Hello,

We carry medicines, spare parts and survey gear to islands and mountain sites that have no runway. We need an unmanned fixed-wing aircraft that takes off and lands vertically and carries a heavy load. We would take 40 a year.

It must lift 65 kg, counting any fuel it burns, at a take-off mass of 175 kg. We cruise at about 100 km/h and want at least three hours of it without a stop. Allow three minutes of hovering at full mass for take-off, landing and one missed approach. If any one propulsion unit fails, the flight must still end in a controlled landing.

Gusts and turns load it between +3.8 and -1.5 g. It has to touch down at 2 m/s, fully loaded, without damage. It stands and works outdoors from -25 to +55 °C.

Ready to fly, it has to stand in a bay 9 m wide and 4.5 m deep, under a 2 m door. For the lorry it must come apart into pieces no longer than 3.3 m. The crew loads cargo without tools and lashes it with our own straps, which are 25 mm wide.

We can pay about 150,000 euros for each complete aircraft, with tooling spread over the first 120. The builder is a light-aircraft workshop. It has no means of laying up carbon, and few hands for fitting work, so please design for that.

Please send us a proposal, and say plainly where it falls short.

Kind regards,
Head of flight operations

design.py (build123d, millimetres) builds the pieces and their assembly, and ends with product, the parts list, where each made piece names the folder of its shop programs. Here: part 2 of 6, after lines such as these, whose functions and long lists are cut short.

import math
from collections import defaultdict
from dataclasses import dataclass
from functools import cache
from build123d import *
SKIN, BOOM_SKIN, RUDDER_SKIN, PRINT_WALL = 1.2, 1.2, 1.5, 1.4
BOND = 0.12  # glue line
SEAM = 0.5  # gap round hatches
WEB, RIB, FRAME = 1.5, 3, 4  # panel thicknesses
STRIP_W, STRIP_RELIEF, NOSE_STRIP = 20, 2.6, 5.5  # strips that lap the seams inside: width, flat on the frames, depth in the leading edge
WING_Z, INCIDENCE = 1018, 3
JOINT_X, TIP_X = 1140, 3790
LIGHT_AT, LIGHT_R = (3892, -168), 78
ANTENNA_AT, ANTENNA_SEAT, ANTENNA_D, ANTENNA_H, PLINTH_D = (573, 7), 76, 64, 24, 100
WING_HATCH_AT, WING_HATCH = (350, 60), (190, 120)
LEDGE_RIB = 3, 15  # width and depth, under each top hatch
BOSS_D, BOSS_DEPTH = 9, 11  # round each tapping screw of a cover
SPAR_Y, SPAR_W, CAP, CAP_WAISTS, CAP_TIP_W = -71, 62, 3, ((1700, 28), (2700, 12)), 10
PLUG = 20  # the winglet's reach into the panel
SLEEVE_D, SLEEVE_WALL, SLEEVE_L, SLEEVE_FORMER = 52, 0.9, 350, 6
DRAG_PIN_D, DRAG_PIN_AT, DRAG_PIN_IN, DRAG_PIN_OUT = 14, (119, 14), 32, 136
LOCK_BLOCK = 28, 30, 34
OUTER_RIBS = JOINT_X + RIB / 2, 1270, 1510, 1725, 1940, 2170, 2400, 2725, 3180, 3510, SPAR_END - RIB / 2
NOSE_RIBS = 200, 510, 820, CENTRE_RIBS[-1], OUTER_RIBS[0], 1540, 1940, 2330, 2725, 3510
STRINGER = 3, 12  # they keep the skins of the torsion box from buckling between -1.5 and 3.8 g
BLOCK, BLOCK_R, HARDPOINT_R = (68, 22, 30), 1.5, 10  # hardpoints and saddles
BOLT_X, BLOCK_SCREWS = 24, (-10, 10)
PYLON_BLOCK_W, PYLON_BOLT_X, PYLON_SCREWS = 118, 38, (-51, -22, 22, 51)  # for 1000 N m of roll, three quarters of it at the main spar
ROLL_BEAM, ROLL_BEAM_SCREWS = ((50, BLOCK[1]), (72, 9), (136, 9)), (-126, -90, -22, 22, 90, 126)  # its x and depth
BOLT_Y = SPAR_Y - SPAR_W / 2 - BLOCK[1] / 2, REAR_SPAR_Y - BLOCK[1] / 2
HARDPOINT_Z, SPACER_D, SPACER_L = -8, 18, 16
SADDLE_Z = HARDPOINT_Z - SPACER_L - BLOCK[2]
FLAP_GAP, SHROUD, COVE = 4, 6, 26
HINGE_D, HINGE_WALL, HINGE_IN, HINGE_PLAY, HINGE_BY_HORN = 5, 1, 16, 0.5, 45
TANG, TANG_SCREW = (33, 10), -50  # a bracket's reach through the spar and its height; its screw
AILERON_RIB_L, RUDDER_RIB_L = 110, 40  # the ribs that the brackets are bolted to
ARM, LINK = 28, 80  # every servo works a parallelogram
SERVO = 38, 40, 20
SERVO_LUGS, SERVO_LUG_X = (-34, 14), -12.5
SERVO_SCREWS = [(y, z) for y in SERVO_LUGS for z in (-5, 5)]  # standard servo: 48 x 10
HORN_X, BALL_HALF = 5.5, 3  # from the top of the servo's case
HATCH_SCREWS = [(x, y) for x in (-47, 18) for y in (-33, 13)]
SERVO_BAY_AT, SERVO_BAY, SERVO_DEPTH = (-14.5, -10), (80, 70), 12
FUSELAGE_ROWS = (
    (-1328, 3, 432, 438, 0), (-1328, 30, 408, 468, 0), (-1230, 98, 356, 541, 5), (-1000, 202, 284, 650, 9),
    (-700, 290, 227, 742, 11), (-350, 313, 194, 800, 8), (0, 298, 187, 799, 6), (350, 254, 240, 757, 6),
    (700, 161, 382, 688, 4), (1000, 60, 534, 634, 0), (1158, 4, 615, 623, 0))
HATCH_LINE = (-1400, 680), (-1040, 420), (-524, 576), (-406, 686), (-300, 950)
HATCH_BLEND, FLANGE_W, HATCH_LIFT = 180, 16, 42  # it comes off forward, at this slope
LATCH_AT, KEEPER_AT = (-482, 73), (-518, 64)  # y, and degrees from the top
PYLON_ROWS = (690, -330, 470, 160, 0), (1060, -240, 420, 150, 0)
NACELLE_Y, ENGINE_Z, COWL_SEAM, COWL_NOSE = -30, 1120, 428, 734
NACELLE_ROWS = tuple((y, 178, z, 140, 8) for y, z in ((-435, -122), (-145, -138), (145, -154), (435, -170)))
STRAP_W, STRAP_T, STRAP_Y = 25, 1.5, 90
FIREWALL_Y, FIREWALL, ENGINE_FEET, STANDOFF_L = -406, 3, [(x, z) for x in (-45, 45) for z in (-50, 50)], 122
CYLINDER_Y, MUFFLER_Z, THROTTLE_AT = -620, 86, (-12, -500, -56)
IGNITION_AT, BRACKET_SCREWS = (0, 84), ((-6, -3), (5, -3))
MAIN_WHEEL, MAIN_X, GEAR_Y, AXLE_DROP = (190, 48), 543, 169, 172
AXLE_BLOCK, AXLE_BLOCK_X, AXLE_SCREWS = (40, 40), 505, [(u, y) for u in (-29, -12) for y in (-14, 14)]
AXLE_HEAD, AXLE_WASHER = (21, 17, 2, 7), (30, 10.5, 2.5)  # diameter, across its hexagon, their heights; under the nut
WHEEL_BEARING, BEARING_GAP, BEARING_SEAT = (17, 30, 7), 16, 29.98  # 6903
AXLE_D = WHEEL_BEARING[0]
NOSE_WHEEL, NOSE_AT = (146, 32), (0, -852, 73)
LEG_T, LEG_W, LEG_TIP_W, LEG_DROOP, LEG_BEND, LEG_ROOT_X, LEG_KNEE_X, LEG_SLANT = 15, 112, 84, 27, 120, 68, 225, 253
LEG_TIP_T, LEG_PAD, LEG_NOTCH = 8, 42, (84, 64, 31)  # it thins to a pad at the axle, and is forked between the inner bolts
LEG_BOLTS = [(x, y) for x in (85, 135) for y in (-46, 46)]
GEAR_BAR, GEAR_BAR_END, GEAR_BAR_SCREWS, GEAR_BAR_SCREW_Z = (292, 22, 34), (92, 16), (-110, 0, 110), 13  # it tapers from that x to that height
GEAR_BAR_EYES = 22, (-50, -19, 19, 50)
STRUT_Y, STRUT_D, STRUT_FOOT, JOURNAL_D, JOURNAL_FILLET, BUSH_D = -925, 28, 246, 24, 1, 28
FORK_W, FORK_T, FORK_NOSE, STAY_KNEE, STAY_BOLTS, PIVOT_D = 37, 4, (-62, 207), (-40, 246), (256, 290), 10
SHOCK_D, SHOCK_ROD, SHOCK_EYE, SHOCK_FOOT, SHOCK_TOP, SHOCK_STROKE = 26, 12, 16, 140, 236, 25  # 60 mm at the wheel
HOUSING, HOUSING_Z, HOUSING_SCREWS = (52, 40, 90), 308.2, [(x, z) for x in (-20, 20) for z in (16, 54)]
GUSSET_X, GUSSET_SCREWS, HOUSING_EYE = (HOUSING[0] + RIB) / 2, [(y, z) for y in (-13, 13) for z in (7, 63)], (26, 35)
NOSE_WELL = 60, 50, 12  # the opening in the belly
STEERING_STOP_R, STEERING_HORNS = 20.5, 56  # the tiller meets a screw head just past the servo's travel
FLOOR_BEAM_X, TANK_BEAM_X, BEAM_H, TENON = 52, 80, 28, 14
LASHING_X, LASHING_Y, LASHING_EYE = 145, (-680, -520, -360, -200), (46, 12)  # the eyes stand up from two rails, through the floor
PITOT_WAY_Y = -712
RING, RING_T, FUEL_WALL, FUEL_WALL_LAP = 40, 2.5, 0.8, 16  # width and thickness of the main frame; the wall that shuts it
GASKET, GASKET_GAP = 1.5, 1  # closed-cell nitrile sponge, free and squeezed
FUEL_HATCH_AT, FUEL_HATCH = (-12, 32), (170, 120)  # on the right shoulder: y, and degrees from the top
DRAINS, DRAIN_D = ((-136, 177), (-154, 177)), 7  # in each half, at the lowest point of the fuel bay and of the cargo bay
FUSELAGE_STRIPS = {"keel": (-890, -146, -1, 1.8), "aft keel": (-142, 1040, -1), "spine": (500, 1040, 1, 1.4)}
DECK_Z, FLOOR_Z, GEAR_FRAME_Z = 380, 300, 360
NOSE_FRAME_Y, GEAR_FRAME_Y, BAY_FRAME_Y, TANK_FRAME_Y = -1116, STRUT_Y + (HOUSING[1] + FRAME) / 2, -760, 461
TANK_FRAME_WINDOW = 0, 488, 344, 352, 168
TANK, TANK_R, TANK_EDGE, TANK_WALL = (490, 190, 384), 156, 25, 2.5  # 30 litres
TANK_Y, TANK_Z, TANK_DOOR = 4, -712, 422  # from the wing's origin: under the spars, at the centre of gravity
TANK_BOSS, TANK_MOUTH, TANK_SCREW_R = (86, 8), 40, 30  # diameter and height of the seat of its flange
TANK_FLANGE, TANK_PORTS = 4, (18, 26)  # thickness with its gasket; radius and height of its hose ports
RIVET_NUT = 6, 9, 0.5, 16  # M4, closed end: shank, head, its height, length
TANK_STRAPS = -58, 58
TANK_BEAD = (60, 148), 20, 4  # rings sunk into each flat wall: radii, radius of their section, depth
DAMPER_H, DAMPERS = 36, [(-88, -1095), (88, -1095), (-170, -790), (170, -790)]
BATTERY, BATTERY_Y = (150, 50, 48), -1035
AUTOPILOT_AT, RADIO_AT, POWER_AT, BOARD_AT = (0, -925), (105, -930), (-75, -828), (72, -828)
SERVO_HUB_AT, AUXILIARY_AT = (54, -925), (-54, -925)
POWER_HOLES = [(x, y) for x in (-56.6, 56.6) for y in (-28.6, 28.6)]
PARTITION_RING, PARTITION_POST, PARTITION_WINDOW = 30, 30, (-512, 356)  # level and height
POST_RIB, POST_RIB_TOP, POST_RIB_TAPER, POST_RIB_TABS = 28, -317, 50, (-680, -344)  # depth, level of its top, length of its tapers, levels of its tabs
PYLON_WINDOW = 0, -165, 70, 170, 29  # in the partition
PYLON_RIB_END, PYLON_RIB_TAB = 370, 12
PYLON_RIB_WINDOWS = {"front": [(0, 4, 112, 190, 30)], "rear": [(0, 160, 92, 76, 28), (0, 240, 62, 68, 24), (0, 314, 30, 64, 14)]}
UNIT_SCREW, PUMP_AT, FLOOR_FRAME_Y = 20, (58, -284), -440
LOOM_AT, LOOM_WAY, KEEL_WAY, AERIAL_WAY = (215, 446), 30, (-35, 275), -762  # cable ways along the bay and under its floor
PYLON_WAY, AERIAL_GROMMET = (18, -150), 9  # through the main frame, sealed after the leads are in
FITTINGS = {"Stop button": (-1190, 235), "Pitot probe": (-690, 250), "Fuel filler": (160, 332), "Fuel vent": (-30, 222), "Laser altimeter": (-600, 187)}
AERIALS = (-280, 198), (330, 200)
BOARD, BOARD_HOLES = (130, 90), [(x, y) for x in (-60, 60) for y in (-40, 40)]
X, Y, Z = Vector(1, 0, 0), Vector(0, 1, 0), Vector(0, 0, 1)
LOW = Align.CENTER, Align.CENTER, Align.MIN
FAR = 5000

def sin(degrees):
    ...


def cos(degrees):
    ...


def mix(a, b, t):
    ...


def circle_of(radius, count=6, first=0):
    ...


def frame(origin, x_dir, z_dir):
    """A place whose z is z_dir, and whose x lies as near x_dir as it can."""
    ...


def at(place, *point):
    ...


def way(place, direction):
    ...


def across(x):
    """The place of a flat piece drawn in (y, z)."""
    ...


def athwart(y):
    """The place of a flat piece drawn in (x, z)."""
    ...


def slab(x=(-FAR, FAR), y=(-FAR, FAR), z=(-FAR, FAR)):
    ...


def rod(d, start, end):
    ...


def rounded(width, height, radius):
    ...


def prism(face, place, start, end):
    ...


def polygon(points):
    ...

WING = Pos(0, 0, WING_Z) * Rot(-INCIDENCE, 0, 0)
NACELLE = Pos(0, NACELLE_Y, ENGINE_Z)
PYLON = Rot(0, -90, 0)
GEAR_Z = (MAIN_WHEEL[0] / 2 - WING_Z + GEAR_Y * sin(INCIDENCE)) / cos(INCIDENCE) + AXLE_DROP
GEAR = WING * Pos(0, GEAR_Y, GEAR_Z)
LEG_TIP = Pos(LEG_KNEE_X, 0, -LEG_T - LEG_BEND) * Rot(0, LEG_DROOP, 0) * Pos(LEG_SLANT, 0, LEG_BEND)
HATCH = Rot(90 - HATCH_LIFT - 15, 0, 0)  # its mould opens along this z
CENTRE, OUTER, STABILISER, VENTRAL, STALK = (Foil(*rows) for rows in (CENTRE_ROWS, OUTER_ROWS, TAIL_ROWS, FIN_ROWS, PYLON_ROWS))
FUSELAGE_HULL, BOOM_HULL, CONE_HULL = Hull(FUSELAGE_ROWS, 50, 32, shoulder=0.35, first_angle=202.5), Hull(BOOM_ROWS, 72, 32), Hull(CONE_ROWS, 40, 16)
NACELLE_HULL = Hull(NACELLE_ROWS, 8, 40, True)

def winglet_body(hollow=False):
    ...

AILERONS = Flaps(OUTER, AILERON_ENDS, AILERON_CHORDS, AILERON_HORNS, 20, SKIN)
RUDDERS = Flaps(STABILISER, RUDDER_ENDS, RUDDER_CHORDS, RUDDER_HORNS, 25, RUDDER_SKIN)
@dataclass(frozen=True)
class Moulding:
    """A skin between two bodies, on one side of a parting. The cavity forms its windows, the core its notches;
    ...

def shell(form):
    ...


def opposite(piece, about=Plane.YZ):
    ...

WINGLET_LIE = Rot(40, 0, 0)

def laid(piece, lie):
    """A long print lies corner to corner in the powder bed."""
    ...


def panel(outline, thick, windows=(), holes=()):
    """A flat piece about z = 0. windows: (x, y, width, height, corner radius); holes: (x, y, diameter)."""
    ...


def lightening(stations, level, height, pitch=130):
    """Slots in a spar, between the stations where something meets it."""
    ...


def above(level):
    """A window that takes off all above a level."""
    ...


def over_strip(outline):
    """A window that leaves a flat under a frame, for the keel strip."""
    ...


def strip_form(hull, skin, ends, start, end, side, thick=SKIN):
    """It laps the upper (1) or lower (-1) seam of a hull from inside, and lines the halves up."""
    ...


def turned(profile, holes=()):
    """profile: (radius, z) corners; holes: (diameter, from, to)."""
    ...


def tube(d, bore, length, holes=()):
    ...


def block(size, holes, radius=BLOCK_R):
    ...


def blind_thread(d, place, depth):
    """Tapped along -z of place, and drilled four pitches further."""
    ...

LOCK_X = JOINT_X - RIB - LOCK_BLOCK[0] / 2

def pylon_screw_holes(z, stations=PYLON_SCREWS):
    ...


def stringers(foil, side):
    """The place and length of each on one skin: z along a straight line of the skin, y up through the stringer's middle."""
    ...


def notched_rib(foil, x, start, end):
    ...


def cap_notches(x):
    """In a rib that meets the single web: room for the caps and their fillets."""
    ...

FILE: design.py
def outer_rib(k):
    x = OUTER_RIBS[k]
    boxed, end = x < JOINT_X + SLEEVE_L, AILERONS.spar_y(x, -1)
    camber, thick = OUTER.row(x)[3], OUTER.row(x)[2]
    return panel(notched_rib(OUTER, x, SPAR_Y + (SPAR_W if boxed else WEB) / 2, end), RIB, [*cap_notches(x), (14, camber - 2, 84, thick / 2 - (12 if k else 8), 8)],
                 [(*DRAG_PIN_AT, DRAG_PIN_D + 0.1)] if boxed else [])


def nose_rib(k):
    x = NOSE_RIBS[k]
    boxed = x < JOINT_X + SLEEVE_L
    foil, end = CENTRE if x < JOINT_X else OUTER, SPAR_Y - (SPAR_W if boxed else WEB) / 2
    return panel(notched_rib(foil, x, foil.row(x)[0] + NOSE_STRIP + 1, end), RIB, cap_notches(x), [(end - 40, foil.row(x)[3] - 3, 30)])


DRAG_PIN = [(0, 0), (DRAG_PIN_D / 2 - 1.525, 0), (DRAG_PIN_D / 2 - 0.025, 1.5), (DRAG_PIN_D / 2 - 0.025, DRAG_PIN_IN),
            (DRAG_PIN_D / 2, DRAG_PIN_IN + 1), (DRAG_PIN_D / 2, DRAG_PIN_IN + DRAG_PIN_OUT), (0, DRAG_PIN_IN + DRAG_PIN_OUT)]
DRAG_PIN_HOLES = [(6.2, (-10, 0, LOCK_X - JOINT_X + DRAG_PIN_IN), (10, 0, LOCK_X - JOINT_X + DRAG_PIN_IN))]
LOCK_HOLES = [(DRAG_PIN_D + 0.2, (-LOCK_BLOCK[0] / 2, 0, DRAG_PIN_AT[1]), (LOCK_BLOCK[0] / 2, 0, DRAG_PIN_AT[1])),
              (6, (0, 0, LOCK_BLOCK[2]), (0, 0, DRAG_PIN_AT[1])), (6.6, (0, 0, 0), (0, 0, DRAG_PIN_AT[1]))]


def make_drag_pin():
    return turned(DRAG_PIN, DRAG_PIN_HOLES)


def make_lock_block():
    return block(LOCK_BLOCK, LOCK_HOLES)


def bolt_holes(d, x=BOLT_X):
    return [(d, (hand * x, 0, BLOCK[2]), (hand * x, 0, 0)) for hand in (-1, 1)]


def cross_holes(d=5, stations=BLOCK_SCREWS):
    return [(d, (x, BLOCK[1] / 2, BLOCK[2] / 2), (x, -BLOCK[1] / 2, BLOCK[2] / 2)) for x in stations]


HARDPOINT_CROSS_HOLES = cross_holes() + cross_holes(9, [0])


def make_plain_hardpoint():
    return block(BLOCK, bolt_holes(9) + HARDPOINT_CROSS_HOLES, HARDPOINT_R)


def make_tapped_hardpoint():
    return block(BLOCK, bolt_holes(8) + HARDPOINT_CROSS_HOLES, HARDPOINT_R)


PYLON_CROSS_HOLES, ROLL_BEAM_HOLES = (cross_holes(6, stations) + cross_holes(18, [0]) for stations in (PYLON_SCREWS, ROLL_BEAM_SCREWS))


def make_plain_pylon_block():
    return block((PYLON_BLOCK_W, *BLOCK[1:]), bolt_holes(9, PYLON_BOLT_X) + PYLON_CROSS_HOLES)


def make_tapped_pylon_block():
    return block((PYLON_BLOCK_W, *BLOCK[1:]), bolt_holes(8, PYLON_BOLT_X) + PYLON_CROSS_HOLES)


def make_roll_beam():
    """It spreads the couple of the two front wing bolts along the main spar."""
    front = [(x, BLOCK[1] / 2 - depth) for x, depth in (*ROLL_BEAM, (ROLL_BEAM[-1][0], 0))]
    with BuildPart() as part:
        with BuildSketch() as outline:
            Polygon(*front, *[(-x, y) for x, y in reversed(front)], align=None)
            fillet([v for v in outline.vertices() if abs(v.X) < ROLL_BEAM[-1][0] - 1], 20)
            fillet([v for v in outline.vertices() if abs(v.X) > ROLL_BEAM[-1][0] - 1], BLOCK_R)
        extrude(amount=BLOCK[2])
        add([rod(*hole) for hole in bolt_holes(8, PYLON_BOLT_X) + ROLL_BEAM_HOLES], mode=Mode.SUBTRACT)
    return part.part


def make_wing_spacer():
    return tube(SPACER_D, 11, SPACER_L)


def lid(body, place, size, screws):
    """A flush cover in a skin; body gives that skin at any depth."""
    with BuildPart() as part:
        add(prism(rounded(size[0] - 2 * SEAM, size[1] - 2 * SEAM, 14), place, 0, 150))
        add(body(0), mode=Mode.INTERSECT)
        add(body(SKIN + BOND - 0.03), mode=Mode.SUBTRACT)
        add([rod(3.4, at(screw, Z * -3), at(screw, Z)) for screw in screws], mode=Mode.SUBTRACT)
    return part.part


def boss(screw):
    return rod(BOSS_D, at(screw, Z * -BOSS_DEPTH), at(screw, Z * -2.5))


def pilot(screw):
    return rod(2.3, at(screw, Z * (-BOSS_DEPTH - 1)), at(screw, Z))


def ledge(body, place, size, screws):
    """It frames a cover from inside, and a rib stiffens its free edge."""
    with BuildPart() as rib:
        add(prism(rounded(size[0] - 22, size[1] - 22, 12), place, -20, 150))
        add(body(SKIN + 4).translate(Z * -LEDGE_RIB[1]), mode=Mode.SUBTRACT)
    with BuildPart() as part:
        with BuildSketch(Plane(place)):
            RectangleRounded(size[0] + 18, size[1] + 18, 22)
        extrude(amount=150)
        add(body(SKIN + 2.5), mode=Mode.SUBTRACT)
        add(rib.part)
        with BuildSketch(Plane(place)):
            RectangleRounded(*(side - 22 - 2 * LEDGE_RIB[0] for side in size), 12 - LEDGE_RIB[0])
        extrude(amount=200, both=True, mode=Mode.SUBTRACT)
        add(body(SKIN + BOND), mode=Mode.INTERSECT)
        add([boss(screw) for screw in screws])
        add([pilot(screw) for screw in screws], mode=Mode.SUBTRACT)
    return part.part


WING_HATCH_SCREWS = [CENTRE.on(WING_HATCH_AT[0] + dx, WING_HATCH_AT[1] + hand * (WING_HATCH[1] / 2 - 7), 1) for dx in (-65, 65) for hand in (-1, 1)]
WING_ACCESS = lambda inset: CENTRE.body((0, JOINT_X), inset), Pos(*WING_HATCH_AT, 20), WING_HATCH, WING_HATCH_SCREWS


@cache
def make_wing_hatch_left():
    return lid(*WING_ACCESS)


@cache
def make_wing_hatch_ledge_left():
    return ledge(*WING_ACCESS)


ANTENNA = Pos(*ANTENNA_AT, ANTENNA_SEAT)


@cache
def make_antenna_plinth_left():
    with BuildPart() as part:
        with BuildSketch(Plane.XZ):
            Polygon((6, 0), (6, -30), (PLINTH_D / 2, -30), (PLINTH_D / 2, -9), (PLINTH_D / 2 - 3, -6), (ANTENNA_D / 2 + 3, -4), (ANTENNA_D / 2, 0), align=None)
            Polygon((26, -30), (PLINTH_D / 2 - 4, -30), (PLINTH_D / 2 - 4, -8), (26, -3), align=None, mode=Mode.SUBTRACT)
        revolve(axis=Axis.Z)
        add(CENTRE.body((0, JOINT_X), -BOND).moved(ANTENNA.inverse()), mode=Mode.SUBTRACT)
        with Locations(Plane((0, 0, -30), z_dir=-Z)), PolarLocations(UNIT_SCREW, 2):
            CounterBoreHole(1.7, 3.5, 27)
    return part.part


def light_recess(grow):
    return rod(2 * (LIGHT_R + grow), (*LIGHT_AT, -60), (*LIGHT_AT, 120))


LAMP = Pos(*LIGHT_AT, 14) * Rot(0, 0, 40) * athwart(LIGHT_R)


@cache
def make_winglet_left():
    with BuildPart() as part:
        add(winglet_body())
        add(winglet_body(True).cut(light_recess(2), slab(x=(0, TIP_X + 2))), mode=Mode.SUBTRACT)
        add(light_recess(0), mode=Mode.SUBTRACT)
        with BuildSketch(Plane(across(TIP_X - PLUG))):
            add(OUTER.rib(TIP_X - RIB / 2, end=190))
        extrude(amount=PLUG, dir=X)
        add(OUTER.body((TIP_X - PLUG - 1, TIP_X + 4), 3.5).cut(slab(y=(170, FAR))), mode=Mode.SUBTRACT)
        add(rod(12.2, at(LAMP, Z * -4), at(LAMP, Z * 2)), mode=Mode.SUBTRACT)
    return laid(part.part, WINGLET_LIE)


@cache
def make_light_lens_left():
    with BuildPart() as part:
        add(light_recess(-BOND))
        add(winglet_body(), mode=Mode.INTERSECT)
        add(winglet_body(True), mode=Mode.SUBTRACT)
    return part.part


# ---------------------------------------------------------------- control surfaces and servos

def flap_form(flaps, k):
    slots = [slab((flaps.along(k, x) - FRAME / 2 - HINGE_PLAY, flaps.along(k, x) + FRAME / 2 + HINGE_PLAY), (-FAR, -2)) for x in flaps.brackets(k)]
    slots.append(slab((-RIB / 2 - BOND, RIB / 2 + BOND), (-FAR, 13)))
    outer, inner, seat, *slots = (solid.moved(flaps.sweep()) for solid in (flaps.body(k), flaps.body(k, flaps.skin, 5), rod(HINGE_D + 0.1, X * -1000, X * 1000), *slots))
    start, end = (x - flaps.horns[k] for x in flaps.span(k))
    seat &= slab(x=(start - 0.05, end + 0.05))
    return Moulding(outer, (inner + seat).solid(), "+Z", tuple(slots))


def hinge_rod_length(flaps):
    start, end = flaps.span(1)
    return math.floor(flaps.along(1, end) - flaps.along(1, start)) - 1


def horn(flaps, k):
    """A rib of the surface, with its arm."""
    _, *eye = at(flaps.place(flaps.horns[k]).inverse() * flaps.servo(k)[1], 0, LINK, -ARM)
    with BuildSketch() as outline:
        add(Face(flaps.section(flaps.horns[k], flaps.skin + BOND, Vector)))
        add(bars(((0, 0), tuple(eye), 10)))
    return panel(outline.sketch, RIB, [(36 + FAR / 2, 0, FAR, FAR, 0)], [(0, 0, HINGE_D + 0.1), (*eye, 3)])


def make_aileron_hinge_rod():
    return tube(HINGE_D, HINGE_D - 2 * HINGE_WALL, hinge_rod_length(AILERONS))


def make_ruddervator_hinge_rod():
    return tube(HINGE_D, HINGE_D - 2 * HINGE_WALL, hinge_rod_length(RUDDERS))


def make_hinge_bracket():
    """Its tang goes through the spar, and is bonded and bolted to the side of a rib."""
    edge = (0, 3.5), (-18, 3.5), (-COVE, 7), (-COVE, TANG[1] / 2), (-COVE - TANG[0], TANG[1] / 2)
    with BuildSketch() as outline:
        Circle(5.5)
        Polygon(*edge, *[(y, -z) for y, z in reversed(edge)], align=None)
    return panel(outline.sketch, FRAME, holes=[(0, 0, HINGE_D + 0.1), (TANG_SCREW, 0, 3.2)])


def hinge_rib(flaps, k, j):
    """It ties a bracket to the spar and to both skins."""
    place, corners, notches, in_wing = flaps.beside(k, j), [], [], flaps is AILERONS
    for side in (-1, 1):
        for y in [-COVE - RIB - (AILERON_RIB_L if in_wing else RUDDER_RIB_L) * n / 8 for n in range(9)][::side]:
            faces = [at(place, y, 0, face * RIB / 2) for face in (-1, 1)]
            corners.append((y, side * min(side * (flaps.foil.z(p.X, p.Y, side, SKIN + BOND / 2) - p.Z) for p in faces)))
        for line, length in stringers(OUTER, side) * in_wing:
            reach = (place.position.X - line.position.X) / way(line, Z).X
            if reach < length:
                notches.append((*tuple(at(place.inverse() * line, 0, side, reach))[:2], STRINGER[0] + 3, STRINGER[1] + 3, 0))
    holes = [(*mix(corners[n], corners[-1 - n], 0.5), 17) for n in (1, 3) if in_wing]
    return panel(polygon(corners), RIB, notches, [(TANG_SCREW, 0, 3.4), *holes])


def make_servo_frame():
    with BuildPart() as part:
        with BuildSketch(Plane.XY.offset(-SERVO_DEPTH)):
            RectangleRounded(*SERVO_BAY, 5)
            RectangleRounded(SERVO_BAY[0] - 24, SERVO_BAY[1] - 10, 2, mode=Mode.SUBTRACT)
            with Locations(-Vector(SERVO_BAY_AT)), Locations(*HATCH_SCREWS):
                Circle(1.15, mode=Mode.SUBTRACT)
        extrude(amount=9)
        chamfer(part.faces().sort_by(Axis.Z)[-1].outer_wire().edges(), 3)
        with BuildSketch(Plane.XY.offset(-SERVO_DEPTH)):
            RectangleRounded(SERVO_BAY[0] - 3.4, SERVO_BAY[1] - 3.4, 3.3)
        extrude(amount=2, mode=Mode.SUBTRACT)
    return part.part


def servo_pilots():
    return [rod(2.3, (SERVO_LUG_X, y, z), (SERVO_LUG_X - 12, y, z)) for y, z in SERVO_SCREWS]


@cache
def make_servo_hatch_left():
    with BuildPart() as part:
        with BuildSketch(Plane.XY.offset(-SERVO_DEPTH)):
            with Locations(SERVO_BAY_AT):
                RectangleRounded(SERVO_BAY[0] - 4, SERVO_BAY[1] - 4, 3)
            with Locations(*HATCH_SCREWS):
                Circle(1.7, mode=Mode.SUBTRACT)
            with Locations((5, 0)):
                RectangleRounded(7, 28, 2, mode=Mode.SUBTRACT)
        extrude(amount=2)
        with BuildSketch(Plane.XY.offset(-SERVO[2] / 2)), Locations(*[(SERVO_LUG_X - 4.75, y) for y in SERVO_LUGS]):
            Rectangle(9.5, 7.4)
        extrude(amount=18.5)
        add(servo_pilots(), mode=Mode.SUBTRACT)
    return part.part


BRACKET_FOOT = THROTTLE_AT[1] - FIREWALL_Y + FIREWALL / 2


def make_throttle_bracket():
    with BuildPart() as part:
        with BuildSketch(Plane.XY.offset(-16)):
            Polygon((-22, BRACKET_FOOT), (11, BRACKET_FOOT), (11, BRACKET_FOOT + 8), (SERVO_LUG_X, BRACKET_FOOT + 16), (SERVO_LUG_X, 18), (-22, 18), align=None)
        extrude(amount=25)
        with Locations((-17, -10, 0)):
            Box(12, SERVO[1] + 0.6, SERVO[2] + 0.4, mode=Mode.SUBTRACT)
        add(servo_pilots() + [rod(2.3, (x, BRACKET_FOOT, z), (x, BRACKET_FOOT + 18, z)) for x, z in BRACKET_SCREWS], mode=Mode.SUBTRACT)
    return part.part


def make_servo_case():
    with BuildPart() as part:
        with BuildSketch(Plane.YZ), Locations((-10, 0)):
            RectangleRounded(*SERVO[1:], 2)
        extrude(amount=-SERVO[0])
        with BuildSketch(Plane.YZ.offset(SERVO_LUG_X)):
            with Locations((-10, 0)):
                RectangleRounded(55, SERVO[2] - 2, 2)
            with Locations(*SERVO_SCREWS):
                Circle(1.7, mode=Mode.SUBTRACT)
        extrude(amount=2.5)
        add([rod(6.06, X * -4, X), rod(10.2, X * -7.1, X * -3.9)], mode=Mode.SUBTRACT)
    return part.part


def lever(shaft):
    """A servo's or throttle's shaft with its arm."""
    with BuildPart() as part:
        with BuildSketch(Plane.YZ.offset(3)):
            Circle(6.5)
            with Locations((0, -ARM / 2)):
                SlotCenterToCenter(ARM, 8, rotation=90)
            with Locations((0, -ARM)):
                Circle(1.5, mode=Mode.SUBTRACT)
        extrude(amount=4)
        add([rod(6, X * -shaft, X * 3), rod(10, X * -(shaft + 3), X * -shaft)])
    return part.part


def make_servo_output():
    return lever(4)


ROD_END, JAM_NUT = (7, 18), 1.5  # where its thread begins and ends
ROD_L = LINK - 2 * ROD_END[0] - 4


def make_pushrod():
    return tube(3, 0, ROD_L)


def make_steering_link():
    """A pushrod with a preloaded spring in a can: it gives way before the servo's gears do."""
    return turned([(0, 0), (1.5, 0), (1.5, 11), (5, 11), (5, ROD_L - 11), (1.5, ROD_L - 11), (1.5, ROD_L), (0, ROD_L)])


def make_rod_end():
    with BuildPart() as part:
        add([rod(9, X * -2.25, X * 2.25), rod(4.4, Y * 3, Y * ROD_END[0]), rod(5.4, Y * (ROD_END[0] - 1), Y * ROD_END[1])])
        add([rod(5.5, X * -4, X * 4), rod(6.46, X * -1.25, X * 1.25), rod(3, Y * ROD_END[0], Y * ROD_END[1])], mode=Mode.SUBTRACT)
    return part.part


def make_rod_end_ball():
    """Its screw clamps it to the arm, and the rod end turns on it."""
    with BuildPart() as part:
        add([rod(5.4, X * -BALL_HALF, X * BALL_HALF), rod(6.4, X * -1.2, X * 1.2)])
        add(rod(3.05, X * -4, X * 4), mode=Mode.SUBTRACT)
    return part.part


# ---------------------------------------------------------------- fuselage

@cache
def hatch_prism(grow):
    face = polygon(HATCH_LINE)
    face = face.fillet_2d(HATCH_BLEND, [v for v in face.vertices() if HATCH_LINE[0][0] < v.X < HATCH_LINE[-1][0]])
    return prism(Face(face.outer_wire().offset_2d(grow)) if grow else face, across(0), -450, 450)


def nacelle_body(inset=0.0):
    return NACELLE_HULL.body(inset)


def latch_place(spot, other):
    here = FUSELAGE_HULL.on(*spot)
    return frame(here.position, FUSELAGE_HULL.on(*other).position - here.position, way(here, Z))


LATCH, KEEPER = latch_place(LATCH_AT, KEEPER_AT), latch_place(KEEPER_AT, LATCH_AT)
LATCH_SCREWS = Pos(0, -7), Pos(0, 7)
FITTING_D = 16
FUEL_DOOR = Pos(FUSELAGE_HULL.on(*FUEL_HATCH_AT).position) * Rot(0, 25, 90)  # as seen on the left; its x runs aft
FUSELAGE_ROOM = FUSELAGE_ROWS[0][0] + 4, FUSELAGE_ROWS[-1][0] - 4


def reflected(place, flip="x"):
    """The place on the other side of the aircraft, for a piece that is symmetric, or mirrored, in its own flip axis."""
    origin, x_dir, z_dir = (Vector(-v.X, v.Y, v.Z) for v in (place.position, way(place, X), way(place, Z)))
    return frame(origin, -x_dir if flip == "x" else x_dir, -z_dir if flip == "z" else z_dir)


def under_leg_bolt(x, y):
    """Where the line of a leg bolt meets the belly."""
    low, high = -90.0, 0.0
    for _ in range(12):
        spot = at(GEAR, x, y, (low + high) / 2)
        low, high = (low, (low + high) / 2) if FUSELAGE_HULL.half_width(spot.Y, spot.Z, 0) > x else ((low + high) / 2, high)
    return frame(spot, X, way(GEAR, -Z))


@cache
def fuselage_form(fittings=False):
    outer = FUSELAGE_HULL.body().fuse(STALK.body((PYLON_ROWS[0][0], 1020)).moved(PYLON))
    inner = FUSELAGE_HULL.body(SKIN, *FUSELAGE_ROOM).fuse(STALK.body((PYLON_ROWS[0][0], 1030), SKIN).moved(PYLON))
    leg_slot = prism(rounded(LEG_W + 3, LEG_T + 9, 2), GEAR * Pos(0, 0, 3 - LEG_T / 2) * across(0), -10, 450)  # the leg springs upward in it
    holes = [(under_leg_bolt(x, y), 16) for x, y in LEG_BOLTS] + [(LATCH * screw, 3.4) for screw in LATCH_SCREWS]
    holes += [(FUSELAGE_HULL.on(*spot), DRAIN_D) for spot in DRAINS]
    upper, lower = [], []
    if fittings:
        holes += [(reflected(FUSELAGE_HULL.on(*spot)), FITTING_D + 0.2) for spot in (*FITTINGS.values(), *AERIALS)]
        opening = prism(rounded(*FUEL_HATCH, 14), FUEL_DOOR, -60, 60)
        upper, lower = ([opening & slab(z=(FUEL_DOOR.position.Z, z))] for z in (FAR, 0))
    chin = slab(y=(COWL_SEAM - 4, FAR), z=(NACELLE_ROWS[-1][2] + CHINS["rear"][1][3] - 1, FAR)).moved(NACELLE)
    strut = prism(rounded(*NOSE_WELL), Pos(0, STRUT_Y + (HOUSING[1] - NOSE_WELL[1]) / 2 - 1), 0, HOUSING_Z)
    return Moulding(outer, inner, "+X", (hatch_prism(0), leg_slot, chin, *upper), (nacelle_body(-SEAM).moved(NACELLE), strut, *lower), tuple(holes))


def make_fuselage_half_left():
    return shell(fuselage_form())


def make_fuselage_half_right():
    return opposite(shell(fuselage_form(True)))


def fuel_access():
    """The hatch over the tank, for a hand on its hose clamps and straps, the pumps and the wing's plugs."""
    back = reflected(FUEL_DOOR, "y").inverse()
    (y, angle), reach = FUEL_HATCH_AT, FUEL_HATCH[0] / 2 - 7
    screws = [back * FUSELAGE_HULL.on(y + u * reach, -angle + 7 * v) for u, v in square_of(1)]
    return lambda inset: FUSELAGE_HULL.body(inset, y - 120 - inset, y + 120 + inset, 8).moved(back), Pos(0, 0, -40), FUEL_HATCH, screws


def make_fuel_hatch():
    return lid(*fuel_access())


def make_fuel_hatch_ledge():
    return ledge(*fuel_access())


def fuselage_strip_form(which):
    return strip_form(FUSELAGE_HULL, SKIN, FUSELAGE_ROOM, *FUSELAGE_STRIPS[which])


def make_fuselage_keel_strip():
    return shell(fuselage_strip_form("keel"))


def make_fuselage_aft_keel_strip():
    return shell(fuselage_strip_form("aft keel"))


def make_fuselage_spine_strip():
    return shell(fuselage_strip_form("spine"))


def nose_body(inset):
    return FUSELAGE_HULL.body(inset, -1275 - inset, -300 + inset, 24)


def cargo_hatch_form():
    back = HATCH.inverse()
    holes = tuple((back * keeper * screw, 3.4) for keeper in (KEEPER, reflected(KEEPER)) for screw in LATCH_SCREWS)
    return Moulding(nose_body(0).moved(back), nose_body(SKIN).moved(back), "+Z", holes=holes, parting=hatch_prism(-SEAM).moved(back))


def make_cargo_hatch():
    return shell(cargo_hatch_form())


def flange_form():
    beyond = slab((-400, 400)).cut(hatch_prism(FLANGE_W))
    return Moulding(nose_body(SKIN + BOND), nose_body(2 * SKIN + BOND), "+X", (beyond,), (hatch_prism(-FLANGE_W),))


@cache
def make_hatch_flange_left():
    return shell(flange_form())


TONGUE_ROOT, TONGUE_L = (-1178, -1148), 105


def tongue_corners():
    top = [Vector(y, FUSELAGE_HULL.point(FUSELAGE_HULL.find(y), 0, SKIN + BOND).Z) for y in (TONGUE_ROOT[0], sum(TONGUE_ROOT) / 2, TONGUE_ROOT[1])]
    return top, Vector(cos(HATCH_LIFT), -sin(HATCH_LIFT))


def make_hatch_tongue():
    top, down = tongue_corners()
    with BuildSketch() as outline:
        with BuildLine():
            ThreePointArc(*top)
            Polyline(top[2], top[2] + down * (TONGUE_L - 25), top[1] + down * TONGUE_L, top[0] + down * TONGUE_L, top[0])
        make_face()
    return panel(outline.sketch, FRAME)


def fuselage_outline(place, inset=SKIN + BOND / 2, thick=FRAME):
    return FUSELAGE_HULL.outline(place, thick, inset)

def former(outline, thick, windows=(), holes=()):
    return panel(outline, thick, [over_strip(outline), *windows], holes)


def make_nose_frame():
    """It takes the hatch's tongue. The skin is too steep here for a square edge, so a flange follows it."""
    place = athwart(NOSE_FRAME_Y)
    top, down = tongue_corners()
    low, high = (corner.Y + (NOSE_FRAME_Y + face - corner.X) * down.Y / down.X for corner, face in ((top[0], FRAME / 2), (top[2], -FRAME / 2)))
    with BuildPart() as part:
        add(slab(y=(NOSE_FRAME_Y - FLANGE_W, NOSE_FRAME_Y + FRAME / 2), z=(0, DECK_Z + 60)))
        add(nose_body(SKIN + BOND), mode=Mode.INTERSECT)
        add(nose_body(SKIN + 6), mode=Mode.SUBTRACT)
        add(panel(fuselage_outline(place, 3 * SKIN), FRAME, [(0, (low + high) / 2, FRAME + 1, high - low + 1, 0), (0, 445, 170, 80, 30)]).moved(place))
    return part.part.moved(place.inverse())


def make_nose_gear_frame():
    holes = [(x, HOUSING_Z + z, 5.5) for x, z in HOUSING_SCREWS] + [(hand * x, z, d) for hand in (-1, 1) for x, z, d in ((85, 328, 60), (150, 340, 40))]
    slots = [(hand * GUSSET_X, DECK_Z, RIB + 0.2, 2 * (DECK_Z - HOUSING_Z + 4), 0) for hand in (-1, 1)]
    return panel(fuselage_outline(athwart(GEAR_FRAME_Y), SKIN + BOND / 4), FRAME, [above(DECK_Z), *slots], holes)


def make_nose_gusset():
    """Screwed to the side of the steering housing, it leads the leg's moment into deck, belly and bay frame."""
    front, back, end, foot = STRUT_Y - HOUSING[1] / 2 - 4, GEAR_FRAME_Y + FRAME / 2, BAY_FRAME_Y - RIB / 2, HOUSING_Z - 4
    belly = [(y, FUSELAGE_HULL.belly(GUSSET_X + RIB / 2, y, SKIN + BOND / 2)) for y in (back, back + 45, back + 90)]
    with BuildSketch() as outline:
        with BuildLine():
            ThreePointArc(*belly)
            Polyline(belly[2], (belly[2][0], FLOOR_Z - 8), (end, FLOOR_Z - 8), (end, DECK_Z), (front, DECK_Z), (front, foot), (back, foot), belly[0])
        make_face()
    return panel(outline.sketch, RIB, holes=[(STRUT_Y + LINK + 5, DECK_Z - 48, 44), *((STRUT_Y + y, HOUSING_Z + z, 5.2) for y, z in GUSSET_SCREWS)])


def beam_slots(level, height):
    return [(hand * x, level, RIB + 0.2, height, 0) for hand in (-1, 1) for x in (FLOOR_BEAM_X, LASHING_X)]


def make_bay_frame():
    ways = [(hand * LOOM_AT[0], LOOM_AT[1], LOOM_WAY) for hand in (-1, 1)] + [(*KEEL_WAY, 20)]
    windows = [above(470), (-105, 343, 110, 50, 22), (105, 343, 110, 50, 22), (0, 424, 300, 50, 22), *beam_slots(FLOOR_Z - BEAM_H / 2, TENON + 0.1)]
    return former(fuselage_outline(athwart(BAY_FRAME_Y), thick=RIB), RIB, windows, ways)


def make_floor_frame():
    return former(fuselage_outline(athwart(FLOOR_FRAME_Y), thick=RIB), RIB, [above(FLOOR_Z), (0, 250, 76, 56, 20), *beam_slots(FLOOR_Z, 2 * BEAM_H)])


MAIN_FRAME, PARTITION, GEAR_FRAME = (WING * athwart(y) for y in (
    BOLT_Y[0] + (BLOCK[1] + RING_T) / 2, BOLT_Y[1] - (BLOCK[1] + FRAME) / 2, GEAR_Y + LEG_BOLTS[1][1] + (GEAR_BAR[1] + FRAME) / 2))
AERIAL_HOLE = [(KEEL_WAY[0], AERIAL_WAY, 12)]
GEAR_BAR_HOLES = [(x, GEAR_Z + GEAR_BAR_SCREW_Z, 5.5) for x in GEAR_BAR_SCREWS] + AERIAL_HOLE


def pylon_outline(place, thick):
    """A frame that runs on up the pylon, from wall to wall, to its saddle."""
    edge = []
    for level in (-260, -160, SADDLE_Z - 20):
        spots = [at(place, 0, level, face) for face in (-thick / 2, thick / 2)]
        edge.append((min(STALK.z(p.Z, p.Y, 1, SKIN + BOND) for p in spots), level))
    edge += [(PYLON_BLOCK_W / 2, SADDLE_Z + 6), (PYLON_BLOCK_W / 2, SADDLE_Z + BLOCK[2])]
    with BuildSketch() as outline:
        add(fuselage_outline(place, thick=thick))
        Polygon(*edge, *[(-x, z) for x, z in reversed(edge)], align=None)
    return outline.sketch


def level_on(place, z, face, thick=RING_T):
    """The height on a leaning frame at which its front (1) or rear (-1) face is z above the ground."""
    return (z - at(place, 0, 0, face * thick / 2).Z) / cos(INCIDENCE)


def tank_door(grow, sill):
    with BuildSketch() as opening:
        add(fuselage_outline(MAIN_FRAME, RING - grow))
        with Locations((0, sill)):
            Rectangle(FAR, TANK_Z + TANK_DOOR + grow - sill, align=(Align.CENTER, Align.MIN), mode=Mode.INTERSECT)
    return opening.sketch


def on_ring(angle):
    """The middle of the fuel wall's lap, at an angle from the top."""
    y = at(MAIN_FRAME, 0, TANK_Z + TANK_DOOR / 2, 0).Y
    return tuple(round(v) for v in at(MAIN_FRAME.inverse(), FUSELAGE_HULL.point(FUSELAGE_HULL.find(y), angle, RING - FUEL_WALL_LAP / 2)))[:2]


FUEL_WALL_SCREWS = [on_ring(hand * angle) for hand in (-1, 1) for angle in range(43, 128, 14)]
FUEL_WALL_SCREWS += [(x, z) for x in range(-140, 141, 70) for z in (TANK_Z - 4.5, TANK_Z + TANK_DOOR + FUEL_WALL_LAP / 2)]


def make_main_frame():
    """A metal ring, bonded to the skin all round: it leads the wing's roll moment in, and dams the fuel bay. The tank passes through it."""
    ways = [(hand * PYLON_WAY[0], PYLON_WAY[1], LOOM_WAY) for hand in (-1, 1)] + [(KEEL_WAY[0], AERIAL_WAY, AERIAL_GROMMET)]
    mortises = beam_slots(level_on(MAIN_FRAME, FLOOR_Z - BEAM_H / 2, 0), TENON + 0.25)
    return panel(pylon_outline(MAIN_FRAME, RING_T) - tank_door(0, TANK_Z), RING_T, mortises, pylon_screw_holes(SADDLE_Z) + ways + [(*spot, 3) for spot in FUEL_WALL_SCREWS])


def make_bay_partition():
    """A ring, with a post from the wing's saddle down to the gear."""
    pumps = [(hand * PUMP_AT[0], PUMP_AT[1] + dz, 3.4) for hand in (-1, 1) for dz in (-UNIT_SCREW, UNIT_SCREW)]
    with BuildSketch() as windows:
        with Locations(*[(hand * (PARTITION_POST + FAR) / 2, PARTITION_WINDOW[0]) for hand in (-1, 1)]):
            Rectangle(FAR, PARTITION_WINDOW[1])
        add(fuselage_outline(PARTITION, PARTITION_RING), mode=Mode.INTERSECT)
        fillet([v for v in windows.vertices() if abs(v.X) < PARTITION_POST], 30)
    holes = pylon_screw_holes(SADDLE_Z) + GEAR_BAR_HOLES + pumps + [(0, TANK_Z + TANK[2] + TANK_PORTS[1], 24)] + [(hand * 125, -294, 42) for hand in (-1, 1)]
    mortises = [(0, level, RIB + 0.2, TENON + 0.2, 0) for level in POST_RIB_TABS]
    return former(pylon_outline(PARTITION, FRAME) - windows.sketch, FRAME, [PYLON_WINDOW, *mortises], holes)


PARTITION_BACK = BOLT_Y[1] - BLOCK[1] / 2
PYLON_RIB = WING * Pos(0, 0, PYLON_WINDOW[1] + (PYLON_WINDOW[3] - RIB) / 2 - BOND)


def make_post_rib():
    """It stands on the gear bar and makes a T of the partition's post, which keeps that from buckling."""
    foot, edge = GEAR_Z + GEAR_BAR[2], PARTITION_BACK + POST_RIB
    with BuildSketch() as outline:
        Polygon((PARTITION_BACK, foot), (PARTITION_BACK + GEAR_BAR[1], foot), (edge, foot + POST_RIB_TAPER), (edge, POST_RIB_TOP - POST_RIB_TAPER),
                (PARTITION_BACK + POST_RIB / 2, POST_RIB_TOP), (PARTITION_BACK, POST_RIB_TOP), align=None)
        with Locations(*[(PARTITION_BACK, level) for level in POST_RIB_TABS]):
            Rectangle(2 * FRAME, TENON)
    return panel(outline.sketch, RIB)


def pylon_rib(which):
    """It holds the free upper edges of the pylon's walls. Its tab lies in the top of the partition's window."""
    start, end = TANK_FLOOR_ENDS[::-1] if which == "front" else (PARTITION_BACK, PYLON_RIB_END)
    rim = []
    for y in sorted(start + (end - start) * k / 8 for k in range(9)):
        spots = [at(PYLON_RIB, 0, y, face) for face in (-RIB / 2, RIB / 2)]
        rim.append((min(STALK.z(p.Z, p.Y, 1, SKIN + BOND / 2) for p in spots), y))
    with BuildSketch() as outline:
        with BuildLine():
            Spline(*rim)
            Polyline(rim[-1], (0, rim[-1][1]), (0, rim[0][1]), rim[0])
        make_face()
        mirror(about=Plane.YZ)
        with Locations((0, start)):
            Rectangle(PYLON_RIB_TAB, FRAME - SEAM)
    return panel(outline.sketch, RIB, PYLON_RIB_WINDOWS[which])


def make_front_pylon_rib():
    return pylon_rib("front")


def make_rear_pylon_rib():
    return pylon_rib("rear")


def fuel_wall_outline():
    return tank_door(FUEL_WALL_LAP, level_on(MAIN_FRAME, FLOOR_Z + RIB + BOND, 1))


def make_fuel_wall():
    """It shuts the main frame between cargo and fuel, and comes off for the tank."""
    return panel(fuel_wall_outline(), FUEL_WALL, holes=[(*spot, 3.4) for spot in FUEL_WALL_SCREWS])


def make_fuel_wall_gasket():
    return panel(fuel_wall_outline() - tank_door(0, TANK_Z), GASKET, holes=[(*spot, 3.4) for spot in FUEL_WALL_SCREWS])


def make_gear_frame():
    return former(fuselage_outline(GEAR_FRAME, SKIN + BOND / 4), FRAME, [above(level_on(GEAR_FRAME, GEAR_FRAME_Z, 1, FRAME)), *lightening((-180, 180), -683, 38, 110)], GEAR_BAR_HOLES)


def make_tank_frame():
    """The foot of the pylon's trailing edge bears on its crown."""
    return former(fuselage_outline(athwart(TANK_FRAME_Y), thick=RIB), RIB, [TANK_FRAME_WINDOW])


FLOOR_ENDS = BAY_FRAME_Y + RIB / 2, at(MAIN_FRAME, 0, level_on(MAIN_FRAME, FLOOR_Z, 1), RING_T / 2).Y
TANK_FLOOR_ENDS = BOLT_Y[0] + BLOCK[1] / 2 + RING_T, BOLT_Y[1] - BLOCK[1] / 2 - FRAME


def floor(width, ends):
    return polygon([(hand * width / 2, y) for hand, y in ((-1, ends[0]), (1, ends[0]), (1, ends[1]), (-1, ends[1]))])


def make_cargo_floor():
    """On four beams: 15 MPa under 65 kg at 3.8 g."""
    return panel(floor(2 * LASHING_X + 24, FLOOR_ENDS), RIB, [(x, y, RIB + 0.3, LASHING_EYE[0] + 0.6, 0) for x in (-LASHING_X, LASHING_X) for y in LASHING_Y])


def beam_outline():
    """Under the cargo floor, with a tenon through the bay frame and another through the leaning main frame."""
    low, high = FLOOR_Z - (BEAM_H + TENON) / 2, FLOOR_Z - (BEAM_H - TENON) / 2
    end = (FLOOR_Z - BEAM_H, 1), (low, 1), (low, -1), (high, -1), (high, 1), (FLOOR_Z, 1)
    rear = [(at(MAIN_FRAME, 0, level_on(MAIN_FRAME, z, face), face * RING_T / 2).Y, z) for z, face in end]
    return polygon(rear + [(BAY_FRAME_Y + face * RIB / 2, z) for z, face in reversed(end)])


def make_floor_beam():
    return panel(beam_outline(), RIB, holes=[(PITOT_WAY_Y - 7, FLOOR_Z - BEAM_H / 2 - 2, 14)])


def make_lashing_rail():
    """The load is lashed to its eyes, and its tenons hold it down."""
    (length, height), top = LASHING_EYE, FLOOR_Z + RIB
    with BuildSketch() as outline:
        add(beam_outline())
        with Locations(*[(y, top) for y in LASHING_Y]):
            RectangleRounded(length, 2 * height, 6)
    holes = [(y, FLOOR_Z - BEAM_H / 2, 16) for y in range(PITOT_WAY_Y, round(FLOOR_ENDS[1]) - 20, 26)]
    return panel(outline.sketch, RIB, [(y, top + 2.5, STRAP_W + 3, 5, 2) for y in LASHING_Y], holes)


def make_tank_beam():
    (start, end), top = TANK_FLOOR_ENDS, TANK_Z - RIB
    corners = (start, top), (start, top - BEAM_H), (end, top - BEAM_H), (end, top)
    return panel(polygon(corners), FRAME, [(TANK_Y + y, top, STRAP_W + 3, 2 * STRAP_T + 1, 0) for y in TANK_STRAPS])


def make_tank_floor():
    return panel(floor(TANK[0] - 2 * TANK_R, TANK_FLOOR_ENDS), RIB, [(0, TANK_Y, 110, 66, 25)])


STEERING = frame((0, STRUT_Y + LINK, DECK_Z + FRAME - SERVO_LUG_X), Z, X)


def make_nose_deck():
    """Its lower edge lies on the sloping skin, and glue fills the wedge above."""
    outline = FUSELAGE_HULL.deck(NOSE_FRAME_Y + FRAME / 2, BAY_FRAME_Y - RIB / 2, DECK_Z, FRAME, SKIN)
    windows = [(0, STRUT_Y - 1, HOUSING[0] + 2, HOUSING[1] + 2.4, 1), (0, STRUT_Y + LINK + 10, SERVO[2] + 1, SERVO[1] + 1, 1),
               (0, -1030, 200, 90, 30), *((hand * 105, y, 90, length, 24) for hand in (-1, 1) for y, length in ((-835, 90), (-945, 50)))]
    return panel(outline, FRAME, windows, [(x, y, 4.5) for x, y in DAMPERS] + [(x, STRUT_Y + LINK - y, 3.4) for y, x in SERVO_SCREWS])


TRAY_UNITS = [("Autopilot", AUTOPILOT_AT), ("Servo power hub", SERVO_HUB_AT), ("Auxiliary converter", AUXILIARY_AT), ("Radio modem", RADIO_AT), ("Radio modem", (-RADIO_AT[0], RADIO_AT[1]))]


def make_avionics_tray():
    holes = [(x, y, 4.5) for x, y in DAMPERS] + [(x, y + dy, 3.4) for _, (x, y) in TRAY_UNITS for dy in (-UNIT_SCREW, UNIT_SCREW)]
    holes += [(x + dx, y + dy, 3.4) for (x, y), pattern in ((POWER_AT, POWER_HOLES), (BOARD_AT, BOARD_HOLES)) for dx, dy in pattern]
    slots = [(0, BATTERY_Y + hand * (BATTERY[1] + 1.5), STRAP_W + 2, 4, 1) for hand in (-1, 1)]
    slots += [(*spot, 90, 46, 18) for spot in (POWER_AT, BOARD_AT)] + [(0, BATTERY_Y, 110, 60, 20)]
    outline = polygon([(-102, -1108), (102, -1108), (195, -776), (-195, -776)])
    return panel(outline.fillet_2d(10, outline.vertices()), RIB, slots, holes)


def make_distribution_board():
    with BuildPart() as part:
        with BuildSketch():
            Rectangle(*BOARD)
            with Locations(*BOARD_HOLES):
                Circle(1.6, mode=Mode.SUBTRACT)
        extrude(amount=1.6)
    return part.part


def tank_body(inset=0.0):
    with BuildPart() as part:
        with BuildSketch(Plane.XZ):
            RectangleRounded(TANK[0] - 2 * inset, TANK[2] - 2 * inset, TANK_R - inset)
        extrude(amount=TANK[1] / 2 - inset, both=True)
        fillet(part.faces().filter_by(Axis.Y).edges(), TANK_EDGE - inset)
        with Locations(*[athwart(hand * (TANK[1] / 2 + TANK_BEAD[1] - TANK_BEAD[2])) for hand in (-1, 1)]):
            for radius in TANK_BEAD[0]:
                Torus(radius, TANK_BEAD[1] + inset, mode=Mode.SUBTRACT)
        Cylinder(TANK_BOSS[0] / 2 - inset, TANK[2] / 2 + TANK_BOSS[1] - inset, align=LOW)
        for k, radius in ((-2, 2 + inset), (-1, 5 - inset)):
            fillet(part.edges().filter_by(GeomType.CIRCLE).sort_by(Axis.Z)[k], radius)
    return part.part


TANK_SEAT, TANK_SCREWS = TANK[2] / 2 + TANK_BOSS[1], circle_of(TANK_SCREW_R)
TANK_HOLES = [(d, (x, y, TANK_SEAT), (x, y, TANK_SEAT - TANK_WALL)) for d, spots in ((TANK_MOUTH, [(0, 0)]), (RIVET_NUT[0], TANK_SCREWS)) for x, y in spots]


def make_fuel_tank():
    with BuildPart() as part:
        add(tank_body())
        add(tank_body(TANK_WALL), mode=Mode.SUBTRACT)
        add([rod(*hole) for hole in TANK_HOLES], mode=Mode.SUBTRACT)
    return part.part


# ---------------------------------------------------------------- landing gear

GEAR_BAR_BORES = [(GEAR_BAR_EYES[0], (x, GEAR_BAR[2] / 2, GEAR_BAR[1]), (x, GEAR_BAR[2] / 2, 0)) for x in GEAR_BAR_EYES[1]]
GEAR_BAR_TAPS = [(5, (x, GEAR_BAR_SCREW_Z, GEAR_BAR[1]), (x, GEAR_BAR_SCREW_Z, 0)) for x in GEAR_BAR_SCREWS]
GEAR_BAR_TAPS += [(8, *((hand * LEG_BOLTS[2][0], z, GEAR_BAR[1] / 2) for z in (0, GEAR_BAR_END[1] + 6))) for hand in (-1, 1)]
GEAR_BAR_BLIND = [(8, frame((hand * LEG_BOLTS[0][0], 0, GEAR_BAR[1] / 2), X, -Y), 18) for hand in (-1, 1)]


def make_gear_bar():
    """Two carry the legs' moment across the fuselage: about 400 MPa in a landing at 2 m/s."""
    edge = (GEAR_BAR[0] / 2, 0), (GEAR_BAR[0] / 2, GEAR_BAR_END[1]), (GEAR_BAR_END[0], GEAR_BAR[2])
    with BuildPart() as part:
        with BuildSketch() as outline:
            Polygon(*edge, *[(-x, z) for x, z in reversed(edge)], align=None)
            fillet(outline.vertices(), BLOCK_R)
        extrude(amount=GEAR_BAR[1])
        add([rod(*hole) for hole in GEAR_BAR_BORES + GEAR_BAR_TAPS] + [blind_thread(*hole) for hole in GEAR_BAR_BLIND], mode=Mode.SUBTRACT)
    return part.part


def make_main_leg():
    """A leaf spring, elastic to a sink of 2 m/s with 175 kg on the main wheels."""
    with BuildPart() as part:
        with BuildSketch(Plane.YZ.offset(LEG_KNEE_X)) as section, Locations((0, -LEG_T / 2)):
            Rectangle(LEG_W, LEG_T)
        extrude(amount=LEG_ROOT_X - LEG_KNEE_X)
        revolve(section.sketch, Axis((LEG_KNEE_X, 0, -LEG_T - LEG_BEND), Y), LEG_DROOP)
        with BuildSketch(Plane(LEG_TIP)):
            Polygon((-LEG_SLANT, -LEG_W / 2), (0, -LEG_TIP_W / 2), (0, LEG_TIP_W / 2), (-LEG_SLANT, LEG_W / 2), align=None)
            with Locations(*AXLE_SCREWS):
                Circle(3.3, mode=Mode.SUBTRACT)
        extrude(amount=LEG_T)
        with BuildSketch(Plane(LEG_TIP * athwart(0))):
            Polygon((-LEG_SLANT, LEG_T), (-LEG_PAD, LEG_TIP_T), (0, LEG_TIP_T), (0, LEG_T), align=None)
        extrude(amount=LEG_W, both=True, mode=Mode.SUBTRACT)
        with BuildSketch(), Locations((LEG_ROOT_X, 0)):
            RectangleRounded(*LEG_NOTCH)
        extrude(amount=-LEG_T, mode=Mode.SUBTRACT)
        with Locations(*LEG_BOLTS):
            Hole(4.5)
    return part.part


def under_leg(x):
    return x, AXLE_DROP + LEG_TIP.position.Z + (LEG_TIP.position.X - AXLE_BLOCK_X - x) * sin(LEG_DROOP) / cos(LEG_DROOP)


AXLE_BLOCK_AT = Pos(AXLE_BLOCK_X, 0, -AXLE_DROP) * athwart(AXLE_BLOCK[1] / 2)
AXLE_BLOCK_OUTLINE = [(-AXLE_BLOCK[0], -15), (0, -15), under_leg(0), under_leg(-AXLE_BLOCK[0])]
AXLE_BLOCK_TAPS = [AXLE_BLOCK_AT.inverse() * LEG_TIP * Pos(*spot) for spot in AXLE_SCREWS]
AXLE_BORE = AXLE_D + 0.1, (0, 0, AXLE_BLOCK[1] / 2), (-AXLE_BLOCK[0], 0, AXLE_BLOCK[1] / 2)
HUB_HALF, AXLE_R = BEARING_GAP / 2 + WHEEL_BEARING[2], AXLE_D / 2 - 0.01
AXLE_GRIP = MAIN_X + HUB_HALF - AXLE_BLOCK_X + AXLE_BLOCK[0] + AXLE_WASHER[2]
MAIN_AXLE = [(0, -AXLE_GRIP - 15), (4, -AXLE_GRIP - 15), (5, -AXLE_GRIP - 14), (5, 5 - AXLE_GRIP), (AXLE_R, 8 - AXLE_GRIP), (AXLE_R, 0),
             (AXLE_HEAD[0] / 2, 0), (AXLE_HEAD[0] / 2, AXLE_HEAD[3]), (0, AXLE_HEAD[3])]


def make_axle_block():
    with BuildPart() as part:
        with BuildSketch() as outline:
            Polygon(*AXLE_BLOCK_OUTLINE, align=None)
            fillet(outline.vertices(), BLOCK_R)
        extrude(amount=AXLE_BLOCK[1])
        add([rod(*AXLE_BORE), *(blind_thread(6, place, M6_DEPTH) for place in AXLE_BLOCK_TAPS)], mode=Mode.SUBTRACT)
    return part.part


def make_main_axle():
    """A socket spanner reaches its hexagon inside the wheel's hub, and holds it against the lock nut."""
    d, flats, flange, top = AXLE_HEAD
    with BuildPart() as part:
        add(turned(MAIN_AXLE))
        with BuildSketch(Plane.XY.offset(flange)):
            Circle(d)
            RegularPolygon(flats / 2, 6, major_radius=False, mode=Mode.SUBTRACT)
        extrude(amount=top - flange, mode=Mode.SUBTRACT)
    return part.part


def make_axle_collar():
    return tube(AXLE_HEAD[0], AXLE_D + 0.25, MAIN_X - HUB_HALF - AXLE_BLOCK_X)


def make_bearing_spacer():
    return tube(AXLE_HEAD[0], AXLE_D + 0.25, BEARING_GAP)


def make_axle_washer():
    return tube(AXLE_HEAD[0], AXLE_D + 0.25, FORK_W / 2 - HUB_HALF)


M6_DEPTH = 15
NOSE_AXLE = [(AXLE_R - 0.5, 0), (AXLE_R, 0.5), (AXLE_R, FORK_W)]
STRUT_TOP = HOUSING_Z + HOUSING[2] + 2.3
JOURNAL_R = JOURNAL_D / 2 - 0.1  # the bushes close by 0.08 when pressed in
STRUT = [(0, STRUT_FOOT), (STRUT_D / 2, STRUT_FOOT),
         (STRUT_D / 2, HOUSING_Z - 2), (JOURNAL_R, HOUSING_Z - 2), (JOURNAL_R, STRUT_TOP - 0.6), (JOURNAL_R - 0.6, STRUT_TOP), (0, STRUT_TOP)]
STRUT_HOLES = [(6.2, (STRUT_D / 2, 0, z), (-STRUT_D / 2, 0, z)) for z in STAY_BOLTS]
TILLER_SCREWS = [Pos(0, y, STRUT_TOP) for y in (-5, 5)]
BUSH = [(JOURNAL_D / 2, -16), (BUSH_D / 2 - 0.46, -16), (BUSH_D / 2 + 0.04, -15.5), (BUSH_D / 2 + 0.04, 0), (BUSH_D / 2 + 2, 0), (BUSH_D / 2 + 2, 2), (JOURNAL_D / 2 + 0.9, 2), (JOURNAL_D / 2, 1.1)]
HOUSING_HOLES = [(BUSH_D, (0, 0, HOUSING[2]), (0, 0, 0))] + [(5, (x, HOUSING[1] / 2, z), (x, -HOUSING[1] / 2, z)) for x, z in HOUSING_SCREWS]
HOUSING_HOLES += [(HOUSING_EYE[0], (HOUSING[0] / 2, 0, HOUSING_EYE[1]), (-HOUSING[0] / 2, 0, HOUSING_EYE[1]))]
GUSSET_TAPS = [(5, frame((hand * HOUSING[0] / 2, y, z), Y, X * hand), 9.5) for hand in (-1, 1) for y, z in GUSSET_SCREWS]
NOSE_HUB = NOSE_AT[1] - STRUT_Y, NOSE_AT[2]
LEAD_IN = 0.6
STEERING_STOP = Pos(STEERING_STOP_R, 0, HOUSING[2])
STOP_THREAD = 5, STEERING_STOP, 14


def make_nose_axle():
    return turned([(2.5, 0), *NOSE_AXLE, (2.5, FORK_W)], [(6, Z * z, Z * (z + M6_DEPTH)) for z in (0, FORK_W - M6_DEPTH)])


def make_nose_strut():
    with BuildPart() as part:
        add(turned(STRUT, STRUT_HOLES))
        fillet(part.edges().filter_by(GeomType.CIRCLE).filter_by(lambda edge: abs(edge.radius - JOURNAL_R) < 0.01).sort_by(Axis.Z)[0], JOURNAL_FILLET)
        add([blind_thread(4, place, 10) for place in TILLER_SCREWS], mode=Mode.SUBTRACT)
    return part.part


def make_steering_bush():
    return turned(BUSH)


def make_steering_housing():
    with BuildPart() as part:
        add(block(HOUSING, HOUSING_HOLES))
        chamfer([edge for edge in part.edges().filter_by(GeomType.CIRCLE) if abs(edge.radius - BUSH_D / 2) < 0.01], LEAD_IN)
        add([blind_thread(*hole) for hole in (STOP_THREAD, *GUSSET_TAPS)], mode=Mode.SUBTRACT)
    return part.part


def bars(*runs):
    """Round-ended bars: (from, to, width)."""
    with BuildSketch() as outline:
        for start, end, width in runs:
            SlotCenterPoint(mix(start, end, 0.5), end, width)
    return outline.sketch


def make_fork_plate():
    """A trailing link: it swings on the stays, against the shock absorber."""
    outline = bars((FORK_NOSE, NOSE_HUB, 24), ((-8, SHOCK_FOOT + 16), NOSE_HUB, 36))
    return panel(outline, FORK_T, holes=[(*FORK_NOSE, 5.2), (*NOSE_HUB, 6.6), (0, SHOCK_FOOT, 5.2)])


def make_fork_stay():
    eye, top = (0, SHOCK_TOP), (0, STAY_BOLTS[1])
    outline = bars((FORK_NOSE, STAY_KNEE, 20), (STAY_KNEE, (-4, STAY_KNEE[1] + 2), 24), (eye, top, 20), ((-13, STAY_BOLTS[0] - 4), top, 18))
    return panel(outline, FORK_T, holes=[(*FORK_NOSE, PIVOT_D + 0.1), (*eye, 5.2), *((0, z, 6.2) for z in STAY_BOLTS)])


def make_stay_spacer():
    return tube(PIVOT_D, 5.2, STRUT_D)


def make_fork_sleeve():
    """Clamped between the fork plates; the stays and the shock absorber turn on it."""
    return tube(PIVOT_D, 5.2, FORK_W)


SHOCK_L, PISTON = SHOCK_TOP - SHOCK_FOOT, (20, 42, 48)  # its diameter, and its faces over the lower eye


def make_shock_cylinder():
    with BuildPart() as part:
        add(rod(SHOCK_D, Z * (SHOCK_EYE / 2 + SHOCK_STROKE + 1), Z * (SHOCK_L - 6)))
        add(rod(SHOCK_EYE, *((hand * (STRUT_D - SEAM) / 2, 0, SHOCK_L) for hand in (-1, 1))))
        add([rod(SHOCK_ROD + 0.06, Z * 0, Z * PISTON[2]), rod(PISTON[0] + 0.06, Z * PISTON[1], Z * (PISTON[2] + SHOCK_STROKE))], mode=Mode.SUBTRACT)
        add(rod(PIVOT_D + 0.1, (-FORK_W, 0, SHOCK_L), (FORK_W, 0, SHOCK_L)), mode=Mode.SUBTRACT)
    return part.part


def make_shock_rod():
    with BuildPart() as part:
        add([rod(SHOCK_EYE, X * (SEAM - FORK_W / 2), X * (FORK_W / 2 - SEAM)), rod(SHOCK_ROD, Z * 0, Z * PISTON[2]), rod(PISTON[0], Z * PISTON[1], Z * PISTON[2])])
        add(rod(PIVOT_D + 0.1, X * -FORK_W, X * FORK_W), mode=Mode.SUBTRACT)
    return part.part
